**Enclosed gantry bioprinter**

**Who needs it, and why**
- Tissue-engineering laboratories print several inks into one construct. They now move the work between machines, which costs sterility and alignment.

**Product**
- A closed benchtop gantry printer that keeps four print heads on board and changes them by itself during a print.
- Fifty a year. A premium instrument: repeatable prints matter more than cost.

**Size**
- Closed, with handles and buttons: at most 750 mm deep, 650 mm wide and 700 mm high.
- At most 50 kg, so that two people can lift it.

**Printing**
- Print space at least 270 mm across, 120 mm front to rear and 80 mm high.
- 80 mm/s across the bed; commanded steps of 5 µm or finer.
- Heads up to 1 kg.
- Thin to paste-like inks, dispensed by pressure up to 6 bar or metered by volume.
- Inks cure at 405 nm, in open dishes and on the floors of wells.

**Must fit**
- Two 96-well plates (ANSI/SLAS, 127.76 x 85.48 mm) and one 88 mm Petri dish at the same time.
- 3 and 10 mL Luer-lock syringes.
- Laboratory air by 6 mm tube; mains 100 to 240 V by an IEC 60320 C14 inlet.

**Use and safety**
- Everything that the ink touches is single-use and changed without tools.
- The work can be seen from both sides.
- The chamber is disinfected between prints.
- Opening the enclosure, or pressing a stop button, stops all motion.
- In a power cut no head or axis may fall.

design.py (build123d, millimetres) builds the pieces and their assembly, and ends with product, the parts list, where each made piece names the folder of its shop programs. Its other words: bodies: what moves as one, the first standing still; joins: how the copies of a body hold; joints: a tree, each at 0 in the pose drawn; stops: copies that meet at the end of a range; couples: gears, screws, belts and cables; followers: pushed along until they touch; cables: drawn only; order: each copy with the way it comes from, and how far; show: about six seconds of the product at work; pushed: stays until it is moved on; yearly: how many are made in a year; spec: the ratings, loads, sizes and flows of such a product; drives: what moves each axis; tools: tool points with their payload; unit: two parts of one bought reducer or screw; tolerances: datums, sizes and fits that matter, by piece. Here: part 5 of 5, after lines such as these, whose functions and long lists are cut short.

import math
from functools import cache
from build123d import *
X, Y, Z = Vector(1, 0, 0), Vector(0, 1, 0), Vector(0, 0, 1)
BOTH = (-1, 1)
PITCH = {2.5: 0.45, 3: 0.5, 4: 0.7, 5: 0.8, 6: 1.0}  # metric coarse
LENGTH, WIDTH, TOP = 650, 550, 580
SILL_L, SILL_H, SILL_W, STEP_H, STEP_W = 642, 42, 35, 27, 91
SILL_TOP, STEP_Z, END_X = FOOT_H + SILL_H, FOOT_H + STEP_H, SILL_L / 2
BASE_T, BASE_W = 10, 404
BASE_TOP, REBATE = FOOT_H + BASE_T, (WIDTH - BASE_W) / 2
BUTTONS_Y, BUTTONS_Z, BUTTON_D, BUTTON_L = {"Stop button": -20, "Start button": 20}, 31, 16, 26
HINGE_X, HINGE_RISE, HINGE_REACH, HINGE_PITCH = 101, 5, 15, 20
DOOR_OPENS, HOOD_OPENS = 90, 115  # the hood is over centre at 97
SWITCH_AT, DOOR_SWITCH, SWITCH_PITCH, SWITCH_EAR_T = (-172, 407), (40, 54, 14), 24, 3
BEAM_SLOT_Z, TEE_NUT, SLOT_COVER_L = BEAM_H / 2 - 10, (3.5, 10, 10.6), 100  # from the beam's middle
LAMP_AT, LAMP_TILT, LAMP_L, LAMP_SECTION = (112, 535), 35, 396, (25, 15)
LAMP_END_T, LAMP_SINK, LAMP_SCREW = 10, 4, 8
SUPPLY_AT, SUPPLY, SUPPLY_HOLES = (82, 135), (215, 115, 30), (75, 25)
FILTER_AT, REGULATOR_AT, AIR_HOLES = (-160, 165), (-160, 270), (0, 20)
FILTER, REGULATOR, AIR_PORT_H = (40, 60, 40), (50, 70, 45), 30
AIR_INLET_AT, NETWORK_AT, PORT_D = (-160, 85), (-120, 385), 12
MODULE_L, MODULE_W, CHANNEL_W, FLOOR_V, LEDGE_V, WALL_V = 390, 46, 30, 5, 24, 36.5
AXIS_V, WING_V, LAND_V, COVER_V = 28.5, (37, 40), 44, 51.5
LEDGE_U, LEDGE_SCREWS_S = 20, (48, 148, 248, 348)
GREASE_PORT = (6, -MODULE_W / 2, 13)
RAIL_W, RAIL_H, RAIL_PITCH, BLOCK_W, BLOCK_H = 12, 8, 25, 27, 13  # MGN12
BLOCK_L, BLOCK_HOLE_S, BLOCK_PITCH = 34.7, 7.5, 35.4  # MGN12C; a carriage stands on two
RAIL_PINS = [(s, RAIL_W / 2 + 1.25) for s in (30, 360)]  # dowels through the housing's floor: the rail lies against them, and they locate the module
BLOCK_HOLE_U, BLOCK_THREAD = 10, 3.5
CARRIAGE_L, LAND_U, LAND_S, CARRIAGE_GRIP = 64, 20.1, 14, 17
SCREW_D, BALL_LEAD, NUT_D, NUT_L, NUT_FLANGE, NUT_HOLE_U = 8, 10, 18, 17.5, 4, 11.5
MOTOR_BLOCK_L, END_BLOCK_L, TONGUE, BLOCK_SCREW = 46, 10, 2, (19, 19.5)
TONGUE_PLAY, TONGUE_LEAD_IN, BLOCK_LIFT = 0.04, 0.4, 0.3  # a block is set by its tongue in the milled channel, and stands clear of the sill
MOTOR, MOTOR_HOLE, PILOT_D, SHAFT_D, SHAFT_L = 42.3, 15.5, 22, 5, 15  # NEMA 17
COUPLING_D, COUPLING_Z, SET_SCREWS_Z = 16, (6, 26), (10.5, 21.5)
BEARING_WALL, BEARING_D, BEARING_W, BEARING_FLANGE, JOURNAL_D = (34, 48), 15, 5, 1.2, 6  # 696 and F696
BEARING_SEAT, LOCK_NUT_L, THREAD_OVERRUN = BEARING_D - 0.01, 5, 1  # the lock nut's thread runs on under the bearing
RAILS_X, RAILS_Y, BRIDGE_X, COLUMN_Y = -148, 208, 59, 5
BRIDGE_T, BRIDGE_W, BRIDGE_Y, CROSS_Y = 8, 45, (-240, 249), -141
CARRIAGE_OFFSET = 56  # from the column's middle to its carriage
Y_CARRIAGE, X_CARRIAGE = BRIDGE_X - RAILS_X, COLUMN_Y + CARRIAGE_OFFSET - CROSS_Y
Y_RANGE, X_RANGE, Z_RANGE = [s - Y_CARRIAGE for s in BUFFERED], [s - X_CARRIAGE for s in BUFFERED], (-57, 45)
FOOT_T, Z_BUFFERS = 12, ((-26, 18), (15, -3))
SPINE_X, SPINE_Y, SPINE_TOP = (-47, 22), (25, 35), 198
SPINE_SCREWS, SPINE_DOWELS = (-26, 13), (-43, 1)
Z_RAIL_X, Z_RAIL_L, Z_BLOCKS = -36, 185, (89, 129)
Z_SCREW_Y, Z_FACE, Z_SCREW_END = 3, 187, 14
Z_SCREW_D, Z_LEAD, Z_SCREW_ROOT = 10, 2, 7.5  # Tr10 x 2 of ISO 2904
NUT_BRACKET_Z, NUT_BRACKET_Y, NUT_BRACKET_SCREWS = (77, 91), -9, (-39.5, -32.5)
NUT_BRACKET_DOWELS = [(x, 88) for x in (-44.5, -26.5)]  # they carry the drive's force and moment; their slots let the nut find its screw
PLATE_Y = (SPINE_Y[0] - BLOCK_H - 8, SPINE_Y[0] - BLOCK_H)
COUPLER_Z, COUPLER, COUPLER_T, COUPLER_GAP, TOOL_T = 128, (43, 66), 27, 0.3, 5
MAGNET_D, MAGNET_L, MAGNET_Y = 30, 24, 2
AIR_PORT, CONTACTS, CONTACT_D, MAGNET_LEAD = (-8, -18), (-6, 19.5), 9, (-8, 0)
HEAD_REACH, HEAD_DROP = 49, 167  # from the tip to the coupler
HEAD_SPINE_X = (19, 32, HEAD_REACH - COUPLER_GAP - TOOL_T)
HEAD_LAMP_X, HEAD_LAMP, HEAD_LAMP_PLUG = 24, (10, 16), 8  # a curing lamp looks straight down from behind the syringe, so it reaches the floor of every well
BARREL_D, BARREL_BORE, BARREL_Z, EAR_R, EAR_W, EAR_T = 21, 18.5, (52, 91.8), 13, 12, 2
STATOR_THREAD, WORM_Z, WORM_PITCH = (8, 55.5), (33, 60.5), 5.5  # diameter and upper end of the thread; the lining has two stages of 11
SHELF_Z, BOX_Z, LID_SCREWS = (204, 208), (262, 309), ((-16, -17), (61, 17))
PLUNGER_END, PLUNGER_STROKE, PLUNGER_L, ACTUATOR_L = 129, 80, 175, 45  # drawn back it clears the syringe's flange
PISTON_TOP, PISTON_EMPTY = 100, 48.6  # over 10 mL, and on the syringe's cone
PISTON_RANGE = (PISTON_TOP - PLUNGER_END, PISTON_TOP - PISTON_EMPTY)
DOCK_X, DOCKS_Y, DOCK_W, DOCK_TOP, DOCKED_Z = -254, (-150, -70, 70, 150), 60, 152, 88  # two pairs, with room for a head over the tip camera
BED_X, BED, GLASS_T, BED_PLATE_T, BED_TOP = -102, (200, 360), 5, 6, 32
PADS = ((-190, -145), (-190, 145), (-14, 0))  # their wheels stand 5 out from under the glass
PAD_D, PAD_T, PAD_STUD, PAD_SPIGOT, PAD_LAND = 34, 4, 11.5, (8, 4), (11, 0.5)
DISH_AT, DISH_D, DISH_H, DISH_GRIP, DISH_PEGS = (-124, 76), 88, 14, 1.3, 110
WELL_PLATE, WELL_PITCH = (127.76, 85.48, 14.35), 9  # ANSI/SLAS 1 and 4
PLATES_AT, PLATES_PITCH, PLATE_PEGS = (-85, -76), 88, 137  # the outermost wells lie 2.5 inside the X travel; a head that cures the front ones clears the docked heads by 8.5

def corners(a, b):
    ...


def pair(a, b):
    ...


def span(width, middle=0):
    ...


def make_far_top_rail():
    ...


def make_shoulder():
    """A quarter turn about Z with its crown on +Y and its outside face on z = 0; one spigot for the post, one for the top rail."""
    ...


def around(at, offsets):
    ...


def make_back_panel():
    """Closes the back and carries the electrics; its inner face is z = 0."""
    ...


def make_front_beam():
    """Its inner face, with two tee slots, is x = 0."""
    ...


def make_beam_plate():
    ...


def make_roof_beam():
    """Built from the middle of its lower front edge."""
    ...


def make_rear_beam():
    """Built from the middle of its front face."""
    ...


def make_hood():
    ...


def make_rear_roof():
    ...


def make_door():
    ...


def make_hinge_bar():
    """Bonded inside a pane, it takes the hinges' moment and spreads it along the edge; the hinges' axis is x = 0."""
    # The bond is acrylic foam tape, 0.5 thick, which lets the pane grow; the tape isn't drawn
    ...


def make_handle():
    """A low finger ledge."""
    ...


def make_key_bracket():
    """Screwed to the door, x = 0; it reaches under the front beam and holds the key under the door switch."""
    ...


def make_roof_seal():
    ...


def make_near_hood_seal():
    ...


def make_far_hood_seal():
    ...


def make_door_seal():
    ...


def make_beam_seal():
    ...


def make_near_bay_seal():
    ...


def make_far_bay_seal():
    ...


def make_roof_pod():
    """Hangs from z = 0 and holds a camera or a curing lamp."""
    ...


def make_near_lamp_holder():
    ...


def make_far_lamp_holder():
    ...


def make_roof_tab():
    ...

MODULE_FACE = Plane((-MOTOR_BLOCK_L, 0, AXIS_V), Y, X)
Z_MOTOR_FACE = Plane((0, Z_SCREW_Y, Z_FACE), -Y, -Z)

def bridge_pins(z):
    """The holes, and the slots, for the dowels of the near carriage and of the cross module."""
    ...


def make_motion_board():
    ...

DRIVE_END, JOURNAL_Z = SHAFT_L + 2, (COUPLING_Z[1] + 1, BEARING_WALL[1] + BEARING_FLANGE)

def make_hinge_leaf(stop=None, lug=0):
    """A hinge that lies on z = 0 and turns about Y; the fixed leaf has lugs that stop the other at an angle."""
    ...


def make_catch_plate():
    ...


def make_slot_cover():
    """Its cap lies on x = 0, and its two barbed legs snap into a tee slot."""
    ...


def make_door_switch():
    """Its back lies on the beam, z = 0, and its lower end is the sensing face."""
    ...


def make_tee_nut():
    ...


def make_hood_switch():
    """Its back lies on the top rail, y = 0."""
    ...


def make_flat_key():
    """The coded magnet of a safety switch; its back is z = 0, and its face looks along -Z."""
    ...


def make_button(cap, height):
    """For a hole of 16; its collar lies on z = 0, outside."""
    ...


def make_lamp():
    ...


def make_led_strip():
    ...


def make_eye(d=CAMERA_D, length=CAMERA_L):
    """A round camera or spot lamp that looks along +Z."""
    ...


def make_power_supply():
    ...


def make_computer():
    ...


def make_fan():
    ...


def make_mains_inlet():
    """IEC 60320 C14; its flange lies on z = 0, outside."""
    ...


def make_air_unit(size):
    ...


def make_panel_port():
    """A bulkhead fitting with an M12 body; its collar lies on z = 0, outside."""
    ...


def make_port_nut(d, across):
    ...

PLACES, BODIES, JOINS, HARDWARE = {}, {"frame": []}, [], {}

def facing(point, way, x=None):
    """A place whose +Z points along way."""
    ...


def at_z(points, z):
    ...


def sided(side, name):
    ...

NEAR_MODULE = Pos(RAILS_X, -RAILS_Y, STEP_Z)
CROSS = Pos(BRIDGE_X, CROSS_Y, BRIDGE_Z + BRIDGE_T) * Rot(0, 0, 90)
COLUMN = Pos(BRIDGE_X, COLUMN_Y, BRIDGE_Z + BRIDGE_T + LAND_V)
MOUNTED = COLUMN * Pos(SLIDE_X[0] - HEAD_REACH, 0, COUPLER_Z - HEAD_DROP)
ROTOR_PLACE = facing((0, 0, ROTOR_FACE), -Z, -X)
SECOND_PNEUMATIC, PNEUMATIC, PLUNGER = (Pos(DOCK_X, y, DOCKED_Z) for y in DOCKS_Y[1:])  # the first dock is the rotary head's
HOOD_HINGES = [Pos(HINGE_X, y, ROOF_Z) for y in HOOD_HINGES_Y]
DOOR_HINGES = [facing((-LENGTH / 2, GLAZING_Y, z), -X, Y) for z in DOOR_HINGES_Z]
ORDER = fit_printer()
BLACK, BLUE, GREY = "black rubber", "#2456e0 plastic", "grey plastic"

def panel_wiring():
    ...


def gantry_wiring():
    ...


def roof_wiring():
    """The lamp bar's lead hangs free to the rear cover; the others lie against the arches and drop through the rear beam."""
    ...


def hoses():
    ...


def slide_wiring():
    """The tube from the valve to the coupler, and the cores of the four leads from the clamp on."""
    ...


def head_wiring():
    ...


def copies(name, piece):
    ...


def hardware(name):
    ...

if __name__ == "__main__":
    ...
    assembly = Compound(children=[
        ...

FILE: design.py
        *copies("Shoulder", make_shoulder()),  # Shoulder
        *copies("LED strip", make_led_strip()),  # LED strip
        PLACES["Roof tab"][0] * make_roof_tab(),  # Roof tab-1
        PLACES["Near hood seal"][0] * make_near_hood_seal(),  # Near hood seal-1
        PLACES["Far hood seal"][0] * make_far_hood_seal(),  # Far hood seal-1
        PLACES["Near bay seal"][0] * make_near_bay_seal(),  # Near bay seal-1

        PLACES["Far bay seal"][0] * make_far_bay_seal(),  # Far bay seal-1
        *copies("Roof seal", make_roof_seal()),  # Roof seal
        *copies("Door seal", make_door_seal()),  # Door seal
        PLACES["Far top rail"][0] * make_far_top_rail(),  # Far top rail-1
        PLACES["Rear beam"][0] * make_rear_beam(),  # Rear beam-1
        PLACES["Roof beam"][0] * make_roof_beam(),  # Roof beam-1
        PLACES["Lamp bar"][0] * make_lamp(),  # Lamp bar-1
        *copies("Roof pod", make_roof_pod()),  # Roof pod
        PLACES["Near lamp holder"][0] * make_near_lamp_holder(),  # Near lamp holder-1
        PLACES["Curing lamp"][0] * make_eye(),  # Curing lamp-1
        PLACES["Far lamp holder"][0] * make_far_lamp_holder(),  # Far lamp holder-1
        PLACES["Front beam"][0] * make_front_beam(),  # Front beam-1
        PLACES["Door switch"][0] * make_door_switch(),  # Door switch-1
        *copies("Tee nut", make_tee_nut()),  # Tee nut
        PLACES["Slot cover"][0] * make_slot_cover(),  # Slot cover-1
        PLACES["Hood switch"][0] * make_hood_switch(),  # Hood switch-1
        PLACES["Beam seal"][0] * make_beam_seal(),  # Beam seal-1
        *copies("Beam plate", make_beam_plate()),  # Beam plate
        PLACES["Back panel"][0] * make_back_panel(),  # Back panel-1
        PLACES["Motion board"][0] * make_motion_board(),  # Motion board-1
        PLACES["Computer"][0] * make_computer(),  # Computer-1
        PLACES["Power supply"][0] * make_power_supply(),  # Power supply-1
        PLACES["Fan"][0] * make_fan(),  # Fan-1
        PLACES["Air filter"][0] * make_air_unit(FILTER),  # Air filter-1
        PLACES["Pressure regulator"][0] * make_air_unit(REGULATOR),  # Pressure regulator-1
        PLACES["Mains inlet"][0] * make_mains_inlet(),  # Mains inlet-1
        PLACES["Air inlet"][0] * make_panel_port(),  # Air inlet-1
        *copies("Port nut", make_port_nut(PORT_D, 16)),  # Port nut
        PLACES["Stop button"][0] * make_button(28, 15),  # Stop button-1
        PLACES["Start button"][0] * make_button(15, 7.5),  # Start button-1
        *copies("Button nut", make_port_nut(BUTTON_D, 19)),  # Button nut
        PLACES["Network socket"][0] * make_panel_port(),  # Network socket-1
        PLACES["Rear roof"][0] * make_rear_roof(),  # Rear roof-1
        PLACES["Hood"][0] * make_hood(),  # Hood-1
        *copies("Handle", make_handle()),  # Handle
        *copies("Hinge bar", make_hinge_bar()),  # Hinge bar
        PLACES["Hood key"][0] * make_flat_key(),  # Hood key-1
        *copies("Hood hinge base", make_hinge_leaf(HOOD_OPENS, lug=17)),  # Hood hinge base
        *copies("Hood hinge leaf", make_hinge_leaf()),  # Hood hinge leaf
        PLACES["Door"][0] * make_door(),  # Door-1
        *copies("Catch plate", make_catch_plate()),  # Catch plate
        PLACES["Key bracket"][0] * make_key_bracket(),  # Key bracket-1
        PLACES["Switch key"][0] * make_flat_key(),  # Switch key-1
        *copies("Door hinge base", make_hinge_leaf(DOOR_OPENS, lug=8)),  # Door hinge base
        *copies("Door hinge leaf", make_hinge_leaf()),  # Door hinge leaf
        *hardware("Ball 5"),  # Ball 5
        *hardware("Button screw M3x6"),  # Button screw M3x6
        *hardware("Button screw M3x8"),  # Button screw M3x8
        *hardware("Button screw M3x10"),  # Button screw M3x10
        *hardware("Button screw M3x12"),  # Button screw M3x12
        *hardware("Button screw M4x6"),  # Button screw M4x6
        *hardware("Button screw M4x8"),  # Button screw M4x8
        *hardware("Button screw M4x10"),  # Button screw M4x10
        *hardware("Button screw M4x12"),  # Button screw M4x12
        *hardware("Button screw M4x16"),  # Button screw M4x16
        *hardware("Button screw M4x20"),  # Button screw M4x20
        *hardware("Button screw M4x25"),  # Button screw M4x25
        *hardware("Button screw M6x70"),  # Button screw M6x70
        *hardware("Cap screw M2.5x6, thread lock"),  # Cap screw M2.5x6, thread lock
        *hardware("Cap screw M2.5x50, thread lock"),  # Cap screw M2.5x50, thread lock
        *hardware("Cap screw M2.5x35, thread lock"),  # Cap screw M2.5x35, thread lock
        *hardware("Cap screw M3x8, thread lock"),  # Cap screw M3x8, thread lock
        *hardware("Cap screw M3x10, thread lock"),  # Cap screw M3x10, thread lock
        *hardware("Cap screw M3x12, thread lock"),  # Cap screw M3x12, thread lock
        *hardware("Cap screw M3x16, thread lock"),  # Cap screw M3x16, thread lock
        *hardware("Cap screw M3x20, thread lock"),  # Cap screw M3x20, thread lock
        *hardware("Cap screw M3x25, thread lock"),  # Cap screw M3x25, thread lock
        *hardware("Cap screw M3x30, thread lock"),  # Cap screw M3x30, thread lock
        *hardware("Cap screw M3x40, thread lock"),  # Cap screw M3x40, thread lock
        *hardware("Cap screw M3x55, thread lock"),  # Cap screw M3x55, thread lock
        *hardware("Cap screw M4x12, thread lock"),  # Cap screw M4x12, thread lock
        *hardware("Cap screw M4x16, thread lock"),  # Cap screw M4x16, thread lock
        *hardware("Cap screw M5x16, thread lock"),  # Cap screw M5x16, thread lock
        *hardware("Countersunk screw M3x8"),  # Countersunk screw M3x8
        *hardware("Countersunk screw M3x10"),  # Countersunk screw M3x10
        *hardware("Countersunk screw M4x10"),  # Countersunk screw M4x10
        *hardware("Countersunk screw M4x25"),  # Countersunk screw M4x25
        *hardware("Dowel 2.5x14"),  # Dowel 2.5x14
        *hardware("Dowel 4x16"),  # Dowel 4x16
        *hardware("Insert M2.5x4"),  # Insert M2.5x4
        *hardware("Insert M3x4"),  # Insert M3x4
        *hardware("Insert M3x5.7"),  # Insert M3x5.7
        *hardware("Locking nut M4"),  # Locking nut M4
        *hardware("Nut M3"),  # Nut M3
        *hardware("Nut M4"),  # Nut M4
        *hardware("O-ring 16x1.5"),  # O-ring 16x1.5
        *hardware("Rubber foot 6x3"),  # Rubber foot 6x3
        *hardware("Rubber foot 6x5"),  # Rubber foot 6x5
        *hardware("Rubber foot 8x2"),  # Rubber foot 8x2
        *hardware("Rubber foot 30x4"),  # Rubber foot 30x4
        *hardware("Set screw M3x5, thread lock"),  # Set screw M3x5, thread lock
        *hardware("Standoff M2.5x8"),  # Standoff M2.5x8
        *hardware("Standoff M3x8"),  # Standoff M3x8
        *hardware("Stud M4x18"),  # Stud M4x18
        *hardware("Washer M4"),  # Washer M4
    ])


def made(material, finish, *names, **more):
    return {name: {"folder": name.lower().replace(" ", "_"), "material": material, "finish": finish, **more} for name in names}


def bought(what, finish, grams, material="steel", **more):
    return {"bought": what, "finish": finish, "material": material, "grams": grams, **more}


def thread(d, start, end, male=False, pitch=None):
    return {"male": male, "d": d, "pitch": pitch or PITCH[d], "from": list(start), "to": list(end)}


def outlet_thread(male):
    d, top = STATOR_THREAD
    return thread(d, (0, 0, BARREL_Z[0]), (0, 0, top), male, 0.75)


def tapped(d, points, z0, z1):
    return [thread(d, (*p, z0), (*p, z1)) for p in points]


def hinge(name, on, place, **more):
    return {"name": name, "type": "hinge", "on": on, "moves": name, "at": list(place.position), "axis": list(place.z_axis.direction), **more}


def slide(name, on, moves, at, axis, travel, **more):
    return {"name": name, "type": "slide", "on": on, "moves": moves, "at": list(at), "axis": list(axis), "range": list(travel), **more}


def drawing(seat, dowels=(), *features, position=0.03):
    """A piece's close sizes, from a point of the face that it seats on."""
    pins = [{"at": list(point), "size": [0, 0.01], "position": position} for point in dowels]
    return {"general": "ISO 2768-mK", "datums": [list(seat)], "features": [*pins, *features]}


def bearing_seat(point, size):
    return {"at": list(point), "size": size, "position": 0.03, "ra": 1.6}


def milled(point, place=0.02):
    """A seat, and how far it may lie off its place."""
    return {"at": list(point), "place": place, "ra": 1.6}


def tongue_faces(x):
    return [milled((x, 0, FLOOR_V + TONGUE_PLAY)), *(milled((x, u, LEDGE_V)) for u in span(CHANNEL_W - 2 * TONGUE_PLAY))]


def over(point, lift, **more):
    """The move that brings the tip over a point of the bed."""
    tip = MOUNTED.position
    return {"Y": point[0] - tip.X, "X": point[1] - tip.Y, "Z": BED_TOP + lift - tip.Z, **more}


def in_head(*point):
    return list((MOUNTED * Pos(point)).position)


def grid_print():
    """Four strands in the dish."""
    turns = [(-15, -15), (-15, 15), (-5, 15), (-5, -15), (5, -15), (5, 15), (15, 15), (15, -15)]
    return [{"move": over(point, 1.5, rotor=60 * k), "seconds": 0.4 if k else 0.8} for k, point in enumerate(around(DISH_AT, turns))]


WHITE, BRIGHT, DARK = "white paint", "aluminium", "black anodised aluminium"
JOURNAL = [thread(JOURNAL_D, (0, 0, JOURNAL_Z[0]), (0, 0, BEARING_WALL[0] - BEARING_FLANGE + THREAD_OVERRUN), True, 0.5)]
STEM = [thread(5, (0, 0, 0), (0, 0, -3.5), True)]
PORT = [thread(PORT_D, (0, 0, 0), (0, 0, 14), True, 1)]
BUTTON = [thread(BUTTON_D, (0, 0, 0), (0, 0, 12), True, 1)]
AXIS_MOTOR, Z_MOTOR = "stepper motor NEMA 17 x 48 with through holes, 1.8 deg, 1.5 A, 0.5 N m", "stepper motor NEMA 17 x 34 with through holes, 1.8 deg, 1.2 A, 0.3 N m"
ROTOR_MOTOR, ACTUATOR = "stepper motor NEMA 11 x 31 with through holes, 0.67 A, 0.06 N m", "captive linear stepper actuator NEMA 11 with through holes, 0.67 A, 100 N, stroke 80"
BALL_SCREW, LEAD_SCREW = "ball screw 8 x 10 with flange nut, ends machined", "lead screw Tr10 x 2 with polymer flange nut, end machined"
FLANGED = "flanged ball bearing F696-2RS"
HOOD_HINGE, DOOR_HINGE = "soft-close damper hinge 48 x 40, 1.5 N m, with a stop at 115 deg", "torque hinge 48 x 40, 0.5 N m, with a stop at 90 deg"
FIRST_WELL = (PLATES_AT[0] + 5.5 * WELL_PITCH, PLATES_AT[1] + PLATES_PITCH / 2 + 3.5 * WELL_PITCH)

product = {
    "name": "Enclosed gantry bioprinter",
    "yearly": 50,
    "pieces": {
        **made("aluminium 6063-T6", WHITE, "Near sill", "Far sill", "Near front post", "Far front post", "Near rear post", "Far rear post", "Near top rail", "Far top rail"),
        **made("aluminium 6063-T6", BRIGHT, "Front beam", "Axis housing"),
        **made("aluminium 6061-T6", WHITE, "Roof beam", "Rear beam"),
        **made("aluminium 6061-T6", BRIGHT, "Kick bar", "Carriage", "Motor block", "End block", "Bridge plate", "Column foot", "Z motor block", "Nut bracket", "Coupler block", "Barrel plug"),
        **made("aluminium 6061-T6", DARK, "Spine", "Slide plate", "Bed plate"),
        **made("aluminium 6061-T6", DARK, "Base plate", threads=tapped(6, PADS, BASE_T, 0)),
        **made("aluminium 5052-H32", WHITE, "Deck", "Apron", "Back panel"),
        **made("aluminium 5052-H32", BRIGHT, "Cover strip", "Beam plate", "Hinge bar"),
        **made("stainless steel 304", "stainless steel", "Motor cover"),
        **made("stainless steel 430", "stainless steel", "Levelling pad", threads=[thread(6, (0, 0, -PAD_T - 2), (0, 0, -PAD_T - PAD_STUD), True)]),
        **made("stainless steel 303", "stainless steel", "Bearing spacer", "Drive shaft"),
        **made("stainless steel 430", "stainless steel", "Tool plate"),
        **made("acrylic", "clear", "Window", "Door", "Hood"),
        **made("acrylic", "white plastic", "Rear roof"),
        **made("ABS V0", "white plastic", "Rear cover"),
        **made("rubber EPDM", "white rubber", "Dish pad"),
        **made("foam", BLACK, "Roof seal", "Near bay seal", "Far bay seal"),
        **made("PA12", WHITE, "Shoulder", "Roof tab", "Roof pod", "Near lamp holder", "Far lamp holder", "Handle", "Cable guide", "Dock", "Dish holder", "Plate frame", "Carrier bracket",
               "Column cover", "Column back", "Slide cover", "Arch comb", "Loop clip", "Head body", "Plunger body", "Rotary shell", "Syringe ring", "Plunger tower", "Tower lid", "Key bracket"),
        **made("PA12", "white plastic", "Line grip", "Grip cap", "Motor stand", "Syringe collar", "Syringe sleeve"),
        **made("PA12", "black plastic", "Line clamp", "Clamp cap", "Lead clamp"),
        **made("PA12", "black paint", "Station dish"),
        **made("FR4", "green plastic", "Motion board", "Head board"),
        **{name: {"bought": size, **({"finish": "stainless steel"} if size.startswith("ISO") else {})} for name, size in HARDWARE.items()},
        "Window seal": bought("glazing channel EPDM for 5 mm panes, joined into a ring", BLACK, 150, "rubber EPDM"),
        **{name: bought("self-adhesive silicone lip seal 6 x 6, 50 Shore A, by the metre", BLACK, grams, "silicone")
           for name, grams in (("Near hood seal", 8), ("Far hood seal", 8), ("Door seal", 6), ("Beam seal", 7))},
        "Axis rail": bought("profile rail MGN12 x 385", "steel", 250),
        "Z rail": bought("profile rail MGN12 x 185", "steel", 120),
        **{name: bought("rail block MGN12C", "steel", 34, threads=tapped(3, corners(BLOCK_HOLE_S, BLOCK_HOLE_U), BLOCK_H, BLOCK_H - BLOCK_THREAD)) for name in ("Axis rail block", "Z rail block")},
        "Ball screw": bought(BALL_SCREW, "steel", 150, threads=JOURNAL),
        "Ball nut": bought(BALL_SCREW, "steel", 40),
        "Lead screw": bought(LEAD_SCREW, "stainless steel", 75, threads=JOURNAL),
        "Lead nut": bought(LEAD_SCREW, "black plastic", 4, "acetal (POM)"),
        "Fixed bearing outer ring": bought(FLANGED, "steel", 3),
        "Fixed bearing inner ring": bought(FLANGED, "steel", 1.3),
        "End bearing outer ring": {"bought": "BEARING 696"},
        "End bearing inner ring": {"bought": "BEARING 696"},
        "Lock nut": bought("bearing lock nut M6 x 0.5, self-locking", "blackened steel", 2, threads=[thread(JOURNAL_D, (0, 0, 0), (0, 0, LOCK_NUT_L), pitch=0.5)]),
        "Coupling": bought("bellows coupling 16 x 20, bores 5 and 5, 1 N m", BRIGHT, 9, "aluminium", threads=[thread(3, (COUPLING_D / 2, 0, z), (SHAFT_D / 2, 0, z)) for z in SET_SCREWS_Z]),
        "Axis motor": bought(AXIS_MOTOR, "blackened steel", 360),
        "Axis motor shaft": bought(AXIS_MOTOR, "steel", 9),
        "Z motor": bought(Z_MOTOR, "blackened steel", 220),
        "Z motor shaft": bought(Z_MOTOR, "steel", 7),
        "Rotor motor": bought(ROTOR_MOTOR, "blackened steel", 105),
        "Rotor motor shaft": bought(ROTOR_MOTOR, "steel", 6),
        "Plunger actuator": bought(ACTUATOR, "blackened steel", 170),
        "Plunger": bought(ACTUATOR, "stainless steel", 34),
        "Home sensor": bought("inductive proximity switch 24 V, NPN, range 2.5 (1.2 on aluminium)", "black plastic", 4, "PBT"),
        "Carrier end": bought("end bracket of a cable carrier 12 x 24, bend radius 37", "black plastic", 5, "PA6"),
        "Holding magnet": bought("permanent holding magnet 30 x 24, 240 N, released by 24 V 4 W", "zinc steel", 105, threads=tapped(4, [(0, 0)], MAGNET_L, MAGNET_L - 8)),
        "Vee seat": bought("hardened vee seat 8 x 5, keyed", "steel", 2),
        "Spring contacts": bought("spring contact block, 10 poles, 2 A, keyed", "black plastic", 4, "brass"),
        "Contact pads": bought("contact pad block, 10 poles, 2 A, keyed", "brass", 1, "brass"),
        "Port seal": bought("air port seal of a tool changer, NBR bush 8 x 4.8 with a retaining bead, 10 bar", BLACK, 0.2, "rubber NBR"),
        "Elbow fitting": bought("push-in swivel elbow M5, tube 4", "chrome", 3, "brass", threads=STEM),
        "Straight fitting": bought("push-in fitting M5, tube 4", "chrome", 2, "brass", threads=STEM),
        "Valve": bought("3/2 solenoid valve 24 V 1 W, 7 bar, normally vented, push-in inlet for tube 6 and outlet for tube 4", GREY, 25, "PBT"),
        "Height sensor": bought("laser distance sensor 24 V 1 W, class 2, 65 to 135 mm, output 0 to 5 V", "black plastic", 35, "aluminium"),
        "Lip seal": bought("shaft seal 5 x 10 x 4 FKM, 6 bar", BLACK, 0.4, "rubber FKM"),
        "Dispensing rotor": bought("single-use rotor of a progressive cavity cartridge, with a flexing shaft and a hexagon of 3", "white plastic", 1.5, "acetal (POM)"),
        "Stator": bought("stator of a progressive cavity dispenser, two stages, 0.08 mL a turn, Luer lock", "white plastic", 2, "PP", threads=[outlet_thread(male=True)]),
        "Barrel": bought("cartridge 10 mL with bayonet ears", "clear", 4, "PP", threads=[outlet_thread(male=False)]),
        "Barrel piston": bought("piston of a progressive cavity cartridge", "#d01820 plastic", 2, "HDPE"),
        "Shaft wiper": bought("shaft wiper of a progressive cavity cartridge, silicone 40 Shore A", "#d01820 plastic", 0.3, "silicone"),
        "Syringe": bought("dispensing syringe 10 mL, Luer lock", "clear", 7, "PP"),
        "Syringe piston": bought("piston for a 10 mL syringe", "#d01820 plastic", 2, "HDPE"),
        "Air adapter": bought("air adapter for a 10 mL syringe", BLUE, 8, "acetal (POM)"),
        "Tip": bought("tapered dispensing tip 0.4, Luer lock", "#d01820 plastic", 0.4, "PP"),
        "Needle": bought("blunt dispensing needle 22 G x 38, Luer lock", "stainless steel", 0.5, "PP"),
        "Thumb screw": bought("knurled thumb screw M3 x 9", "white plastic", 1, "PA6", threads=[thread(3, (0, 0, 0), (0, 0, -9), True)]),
        "Bed glass": bought("toughened glass 200 x 360 x 5, black, with four holes of 7", "black glass", 900, "glass"),
        "Wave spring": bought("crest-to-crest wave spring 10 x 7, free length 5, 18 N at 3", "stainless steel", 0.3, "stainless steel 304"),
        "Bed magnet": {"bought": "MAGNET 10x5"},
        "Petri dish": bought("Petri dish 88 x 14", "clear", 9, "PS", prop=True),
        "Well plate": bought("96 well plate ANSI/SLAS", "clear", 50, "PS", prop=True),
        "Camera": bought("USB camera 5 V 0.2 A, 120 deg lens, round case 20 x 11", "black plastic", 8, "ABS"),
        "Tip camera": bought("USB macro camera 5 V 0.2 A, field 12 at 18, round case 20 x 11", "black plastic", 8, "ABS"),
        "Curing lamp": bought("LED spot 405 nm with a 10 deg lens, 24 V 2 W", "black plastic", 8, "aluminium"),
        "Head curing lamp": bought("LED spot 405 nm with a 10 deg lens, 24 V 0.5 W, round case 10 x 16", "black plastic", 3, "aluminium"),
        "Lamp bar": bought("violet LED disinfection bar 24 V 20 W", "#38b6ff plastic", 180, "aluminium", threads=[thread(3, (LAMP_SCREW, s * LAMP_L / 2, 0), (LAMP_SCREW, s * (LAMP_L / 2 - 8), 0)) for s in BOTH]),
        "LED strip": bought("self-adhesive white LED strip 24 V 4 W", "white plastic", 8, "PET"),
        "Door switch": bought("coded magnetic safety switch 24 V 2 A with lamp, end sensing, range 5", "black plastic", 60, "PBT"),
        "Hood switch": bought("coded magnetic safety switch 24 V 2 A, range 3", "black plastic", 15, "PBT"),
        **{name: bought("coded magnet in a flat case", "black plastic", 7, "PBT", threads=tapped(3, pair(SWITCH_PITCH / 2, 0), 0, -6)) for name in ("Hood key", "Switch key")},
        "Slot cover": bought("cover strip for a slot of 6, cut to 100", "white plastic", 1, "PP"),
        "Tee nut": bought("tee nut M4 for a slot of 6", "zinc steel", 2.5, threads=[thread(4, (0, 0, 0), (-TEE_NUT[0], 0, 0))]),
        "Door catch": bought("magnetic door catch 20 N", "white plastic", 12, "PA6"),
        "Catch plate": bought("self-adhesive counter plate for a magnetic catch", "zinc steel", 3),
        "Hood hinge base": bought(HOOD_HINGE, "stainless steel", 35, "zinc"),
        "Hood hinge leaf": bought(HOOD_HINGE, "stainless steel", 28, "zinc"),
        "Door hinge base": bought(DOOR_HINGE, "stainless steel", 35, "zinc"),
        "Door hinge leaf": bought(DOOR_HINGE, "stainless steel", 28, "zinc"),
        "Pressure display": bought("panel pressure display 24 V, snap-in", "light grey plastic", 40, "ABS"),
        "Power supply": bought("enclosed power supply 100-240 V in, 24 V 14.6 A 350 W", BRIGHT, 760, "aluminium", threads=tapped(4, corners(*SUPPLY_HOLES), 0, 6)),
        "Computer": bought("single-board computer 5 V 3 A with heat sink", "green plastic", 70, "FR4"),
        "Fan": bought("fan 60 x 15, 24 V 1.5 W, blowing outward", "black plastic", 40, "PBT"),
        "Mains inlet": bought("mains inlet IEC 60320 C14 with switch, fuse T4A and filter, 250 V", "black plastic", 90, "PA6"),
        "Lock washer": bought("serrated lock washer DIN 6798 A 4.3", "zinc steel", 0.2),
        "Earth lug": bought("crimp ring lug M4 for 1.5 mm2", "tin", 0.8, "copper"),
        "Grommet": bought("grommet for a 9 mm hole, bore 6", BLACK, 0.3, "rubber EPDM"),
        "Cable boot": bought("tapered cable boot for a 10 mm hole, bore 4", BLACK, 2, "rubber EPDM"),
        "Air filter": bought("air filter 0.01 um, 10 bar, tube 6", GREY, 120, "aluminium", threads=tapped(3, pair(*AIR_HOLES), 0, 6)),
        "Pressure regulator": bought("electronic pressure regulator 0 to 6 bar, 24 V 3 W, tube 6", GREY, 250, "aluminium", threads=tapped(3, pair(*AIR_HOLES), 0, 6)),
        "Air inlet": bought("push-in bulkhead fitting M12, tube 6", "chrome", 12, "brass", threads=PORT),
        "Stop button": bought("emergency stop button 16 mm, latching, 1 NC, 24 V 3 A", "#d01820 plastic", 18, "PA6", threads=BUTTON),
        "Start button": bought("push button 16 mm, 1 NO, 24 V 1 A", "green plastic", 10, "PA6", threads=BUTTON),
        "Button nut": bought("lock nut M16 x 1", "chrome", 3, "brass", threads=[thread(BUTTON_D, (0, 0, 0), (0, 0, 3), pitch=1)]),
        "Network socket": bought("panel socket M12, D-coded Ethernet", "chrome", 12, "brass", threads=PORT),
        "Port nut": bought("lock nut M12 x 1", "chrome", 3, "brass", threads=[thread(PORT_D, (0, 0, 0), (0, 0, 3), pitch=1)]),
    },
    "bodies": BODIES,
    "joins": JOINS,
    "joints": [
        slide("Y", "frame", "bridge", (BRIDGE_X, -RAILS_Y, STEP_Z + FLOOR_V + RAIL_H), X, Y_RANGE, after={"X": DOCKS_Y[0] - COLUMN_Y, "Z": Z_RANGE[1]}),  # over an empty dock
        slide("X", "bridge", "column", (CROSS * Pos(X_CARRIAGE, 0, FLOOR_V + RAIL_H)).position, Y, X_RANGE),
        slide("Z", "column", "slide", (COLUMN * Pos(Z_RAIL_X, SPINE_Y[0] - RAIL_H, sum(Z_BLOCKS) / 2)).position, Z, Z_RANGE),  # ends 1 below the glass, for the shortest tip; the controller stops it by the measured heights
        hinge("Y rotor", "frame", NEAR_MODULE * MODULE_FACE.location),
        hinge("X rotor", "bridge", CROSS * MODULE_FACE.location),
        hinge("Z rotor", "column", COLUMN * Z_MOTOR_FACE.location),
        hinge("rotor", "slide", MOUNTED * ROTOR_PLACE),
        # The plunger meets the piston after 29, and pushes it down before it; drawn back, it leaves the piston where it is.
        slide("plunger", "frame", "plunger", (PLUNGER * Pos(0, 0, SHELF_Z[1])).position, -Z, (0, PLUNGER_STROKE), after={"piston": PISTON_RANGE[1]}),
        slide("piston", "frame", "piston", (PLUNGER * Pos(0, 0, PISTON_TOP)).position, -Z, PISTON_RANGE, holds_by=["Syringe piston-2", "Syringe-2"]),
        # Its hinges hold the door open; shut, two magnetic catches hold it against its seals
        hinge("door", "frame", DOOR_HINGES[0] * facing((0, 0, HINGE_RISE), Y), range=[0, DOOR_OPENS], holds_by=["Door hinge base-1", "Door hinge leaf-1"]),
        # The hood stays open against its stop, past centre; let go before that, its hinges damp the fall and its weight squeezes the seals.
        hinge("hood", "frame", HOOD_HINGES[0] * facing((0, 0, HINGE_RISE), Y), range=[0, HOOD_OPENS], holds_by="hand", after={"door": DOOR_OPENS}),
    ],
    "stops": [{"joint": "Y", "at": Y_RANGE[0], "between": ["Ball nut-1", "Rubber foot 6x5-1"]}, {"joint": "Y", "at": Y_RANGE[1], "between": ["Carriage-1", "Rubber foot 6x5-2"]},
              {"joint": "X", "at": X_RANGE[0], "between": ["Ball nut-2", "Rubber foot 6x5-5"]}, {"joint": "X", "at": X_RANGE[1], "between": ["Carriage-3", "Rubber foot 6x5-6"]},
              {"joint": "Z", "at": Z_RANGE[0], "between": ["Z rail block-1", "Rubber foot 6x3-1"]}, {"joint": "Z", "at": Z_RANGE[1], "between": ["Nut bracket-1", "Rubber foot 6x3-2"]},
              {"joint": "piston", "at": PISTON_RANGE[0], "between": ["Syringe piston-2", "Plunger-1"]}, {"joint": "piston", "at": PISTON_RANGE[1], "between": ["Syringe piston-2", "Syringe-2"]},
              {"joint": "door", "at": 0, "between": ["Catch plate-1", "Door catch-1"]}, {"joint": "door", "at": DOOR_OPENS, "between": ["Door hinge leaf-1", "Door hinge base-1"]},
              {"joint": "hood", "at": 0, "between": ["Hood-1", "Rubber foot 8x2-1"]}, {"joint": "hood", "at": HOOD_OPENS, "between": ["Hood hinge leaf-1", "Hood hinge base-1"]}],
    "followers": [{"joint": "piston", "between": ["Syringe piston-2", "Plunger-1"], "pushed": True}],
    "couples": [{"follows": "Y rotor", "drive": "Y", "ratio": -360 / BALL_LEAD, "between": ["Ball screw-1", "Ball nut-1"], "unit": True},
                {"follows": "X rotor", "drive": "X", "ratio": -360 / BALL_LEAD, "between": ["Ball screw-2", "Ball nut-2"], "unit": True},
                {"follows": "Z rotor", "drive": "Z", "ratio": 360 / Z_LEAD, "between": ["Lead screw-1", "Lead nut-1"], "unit": True}],
    "drives": [{"joint": "Y", "by": ["Axis motor-1", "Axis motor shaft-1"], "rated": 120, "peak": 250, "speed": 80},
               {"joint": "X", "by": ["Axis motor-2", "Axis motor shaft-2"], "rated": 120, "peak": 250, "speed": 80},
               {"joint": "Z", "by": ["Z motor-1", "Z motor shaft-1"], "rated": 150, "peak": 280, "speed": 25},
               {"joint": "rotor", "by": ["Rotor motor-1", "Rotor motor shaft-1"], "rated": 0.045, "peak": 0.06, "speed": 720},
               {"joint": "plunger", "by": ["Plunger actuator-1", "Plunger-1"], "rated": 100, "peak": 120, "speed": 5}],
    "tools": [{"on": "Coupler block-1", "at": list(MOUNTED.position), "payload_kg": 1}],
    # Rails: mains 100-240 V, 4 A, from the inlet (switch and fuse in the live core, earth on its own stud on bare metal, bonded to the base) to the supply; 24 V, 14.6 A, from the supply
    #   to the motion board (fuse 6.3 A); motor 24 V, 5 A, behind the board's two stop relays; 5 V, 3 A, from the board's converter to controller, computer and cameras.
    #   Each thin 24 V lead lies behind a fuse of its size: stop chain and lamps 1.6 A, sensors 0.5 A, auxiliaries 1 A, valve and magnet 0.5 A, a head's lamp 0.1 A.
    # Y motor 1.5 A: driver A4, lead through the near sill. X motor 1.5 A: driver A3, lead through the carrier. Z motor 1.2 A: driver A1, black lead in the loop.
    # Head motor (rotor or plunger) 0.67 A: driver A2, fifth line, spring contacts, head board. A2 has an enable of its own: it is off until the head's identity chip
    #   answers (fourth line, the same contacts), and is held off while the magnet lets go, so the contacts make and part dead.
    # Home sensors Y, X, Z: controller inputs; their leads run over the near sill, in the carrier and in the loop. Z homes up, then Y to the rear, then X: all clear of the docks.
    #   The steppers have no encoder or brake. Height sensor 0.04 A: fourth line, with a return of its own, to a 16 bit converter with its own reference (0.0022 mm a count);
    #   it measures bed and labware, and the tip camera each tip.
    # Valve 0.04 A and magnet 0.17 A, behind the stop relays: switched outputs, second and third line. The first line is the air.
    # Stop button (lead under the deck), door switch and hood switch (lead along the near arch) lie in series with the coils of two force-guided relays, whose contacts in series
    #   feed all four drivers, the valve and the magnet's release. The start button works only while both have dropped out; it charges the drivers' capacitors through a resistor
    #   before they close. The controller reads the relays and the motor rail, and homes before it goes on.
    # Lamp bar 0.8 A and roof curing lamp 0.1 A: switched outputs behind stop button and guard switches; leads through the rear cover and the rear beam.
    # A head's curing lamp 0.02 A: an output behind the same three contacts, switched on its plus side; third line, spring contacts, head board.
    # LED strips 0.35 A, fan 0.06 A, regulator 0.12 A and display: the board's auxiliary 24 V sockets. Cameras and controller: USB to the computer. Network: socket to the computer.
    "cables": panel_wiring() + gantry_wiring() + roof_wiring() + hoses() + slide_wiring() + head_wiring(),
    "tolerances": {
        "Carriage": drawing((0, 0, 0), at_z(pair(0, LAND_U), LAND_V - FLOOR_V - BLOCK_H - 2)),
        "Bridge plate": drawing((0, 0, 0), bridge_pins(BRIDGE_T / 2)[0], milled((0, 0, BRIDGE_T), 0.03), position=0.05),
        **{sided(side, "sill"): drawing((0, -side * (REBATE + STEP_W) / 2, BASE_T), (), milled((0, side * (RAILS_Y - WIDTH / 2), STEP_H), 0.03)) for side in BOTH},
        "Axis housing": drawing((MODULE_L / 2, BLOCK_HOLE_U, 0), at_z(RAIL_PINS, FLOOR_V / 2), milled((MODULE_L / 2, BLOCK_HOLE_U, FLOOR_V)),
                                *(milled((MODULE_L / 2, u, LEDGE_V)) for u in span(CHANNEL_W)), *(milled((s, LEDGE_U, GREASE_PORT[2]), 0.05) for s in (0, MODULE_L)), position=0.05),
        "Nut bracket": drawing((sum(NUT_BRACKET_SCREWS) / 2, PLATE_Y[0], NUT_BRACKET_Z[0] + 2), [(x, PLATE_Y[0] - 3, z) for x, z in NUT_BRACKET_DOWELS]),
        "Column foot": drawing((0, CARRIAGE_OFFSET, 0), at_z(around((0, CARRIAGE_OFFSET), pair(LAND_U, 0)) + [(x, sum(SPINE_Y) / 2) for x in SPINE_DOWELS], FOOT_T / 2)),
        "Spine": drawing((SPINE_X[1] - 2, sum(SPINE_Y) / 2, FOOT_T), [(x, sum(SPINE_Y) / 2, FOOT_T + 3) for x in SPINE_DOWELS]),
        "Motor block": drawing((0, MODULE_W / 2 - 2, FLOOR_V), (), bearing_seat(MODULE_FACE.from_local_coords((0, 0, sum(BEARING_WALL) / 2)), "JS7"), *tongue_faces(TONGUE / 2)),
        "Z motor block": drawing((0, SPINE_Y[0], Z_FACE - 5), (), bearing_seat(Z_MOTOR_FACE.from_local_coords((0, 0, sum(BEARING_WALL) / 2)), "JS7")),
        "End block": drawing((0, MODULE_W / 2 - 2, FLOOR_V), (), bearing_seat((0, 0, AXIS_V), "H7"), *tongue_faces(-TONGUE / 2))},
    "order": ORDER,
    "show": [{"light": True, "seconds": 0.3}, {"move": over(DISH_AT, 40), "seconds": 0.9}, *grid_print(), {"move": over(DISH_AT, 30), "seconds": 0.8},
             {"move": over(FIRST_WELL, 30), "seconds": 1.2}, {"move": over(FIRST_WELL, 6), "seconds": 0.8}, {"move": {"rotor": 720}, "seconds": 0.5},
             {"move": over(FIRST_WELL, 20), "seconds": 0.6}, {"move": over((FIRST_WELL[0] - HEAD_LAMP_X, FIRST_WELL[1]), 20), "seconds": 0.5},
             {"move": {"Z": 20}, "seconds": 1.5}, {"move": {"Y": 75, "X": 130}, "seconds": 1.5}, {"move": {"Y": 0, "X": 0, "Z": 0, "plunger": 10}, "seconds": 2},
             {"move": {"door": DOOR_OPENS}, "seconds": 0.8}, {"move": {"hood": HOOD_OPENS}, "seconds": 1}],
    "spec": {"size": [LENGTH, WIDTH, 600], "grams": 42000, "volts": 230, "watts": 350,  # the supply's rating, with room for a heated bed
             "flows": [{"of": "air", "bar": 6, "bore": 2, "in": in_head(HEAD_REACH + COUPLER_T + 5, AIR_PORT[0], HEAD_DROP + AIR_PORT[1]), "out": in_head(HEAD_SPINE_X[2] - 5, AIR_PORT[0], HEAD_DROP + AIR_PORT[1])}]},
}
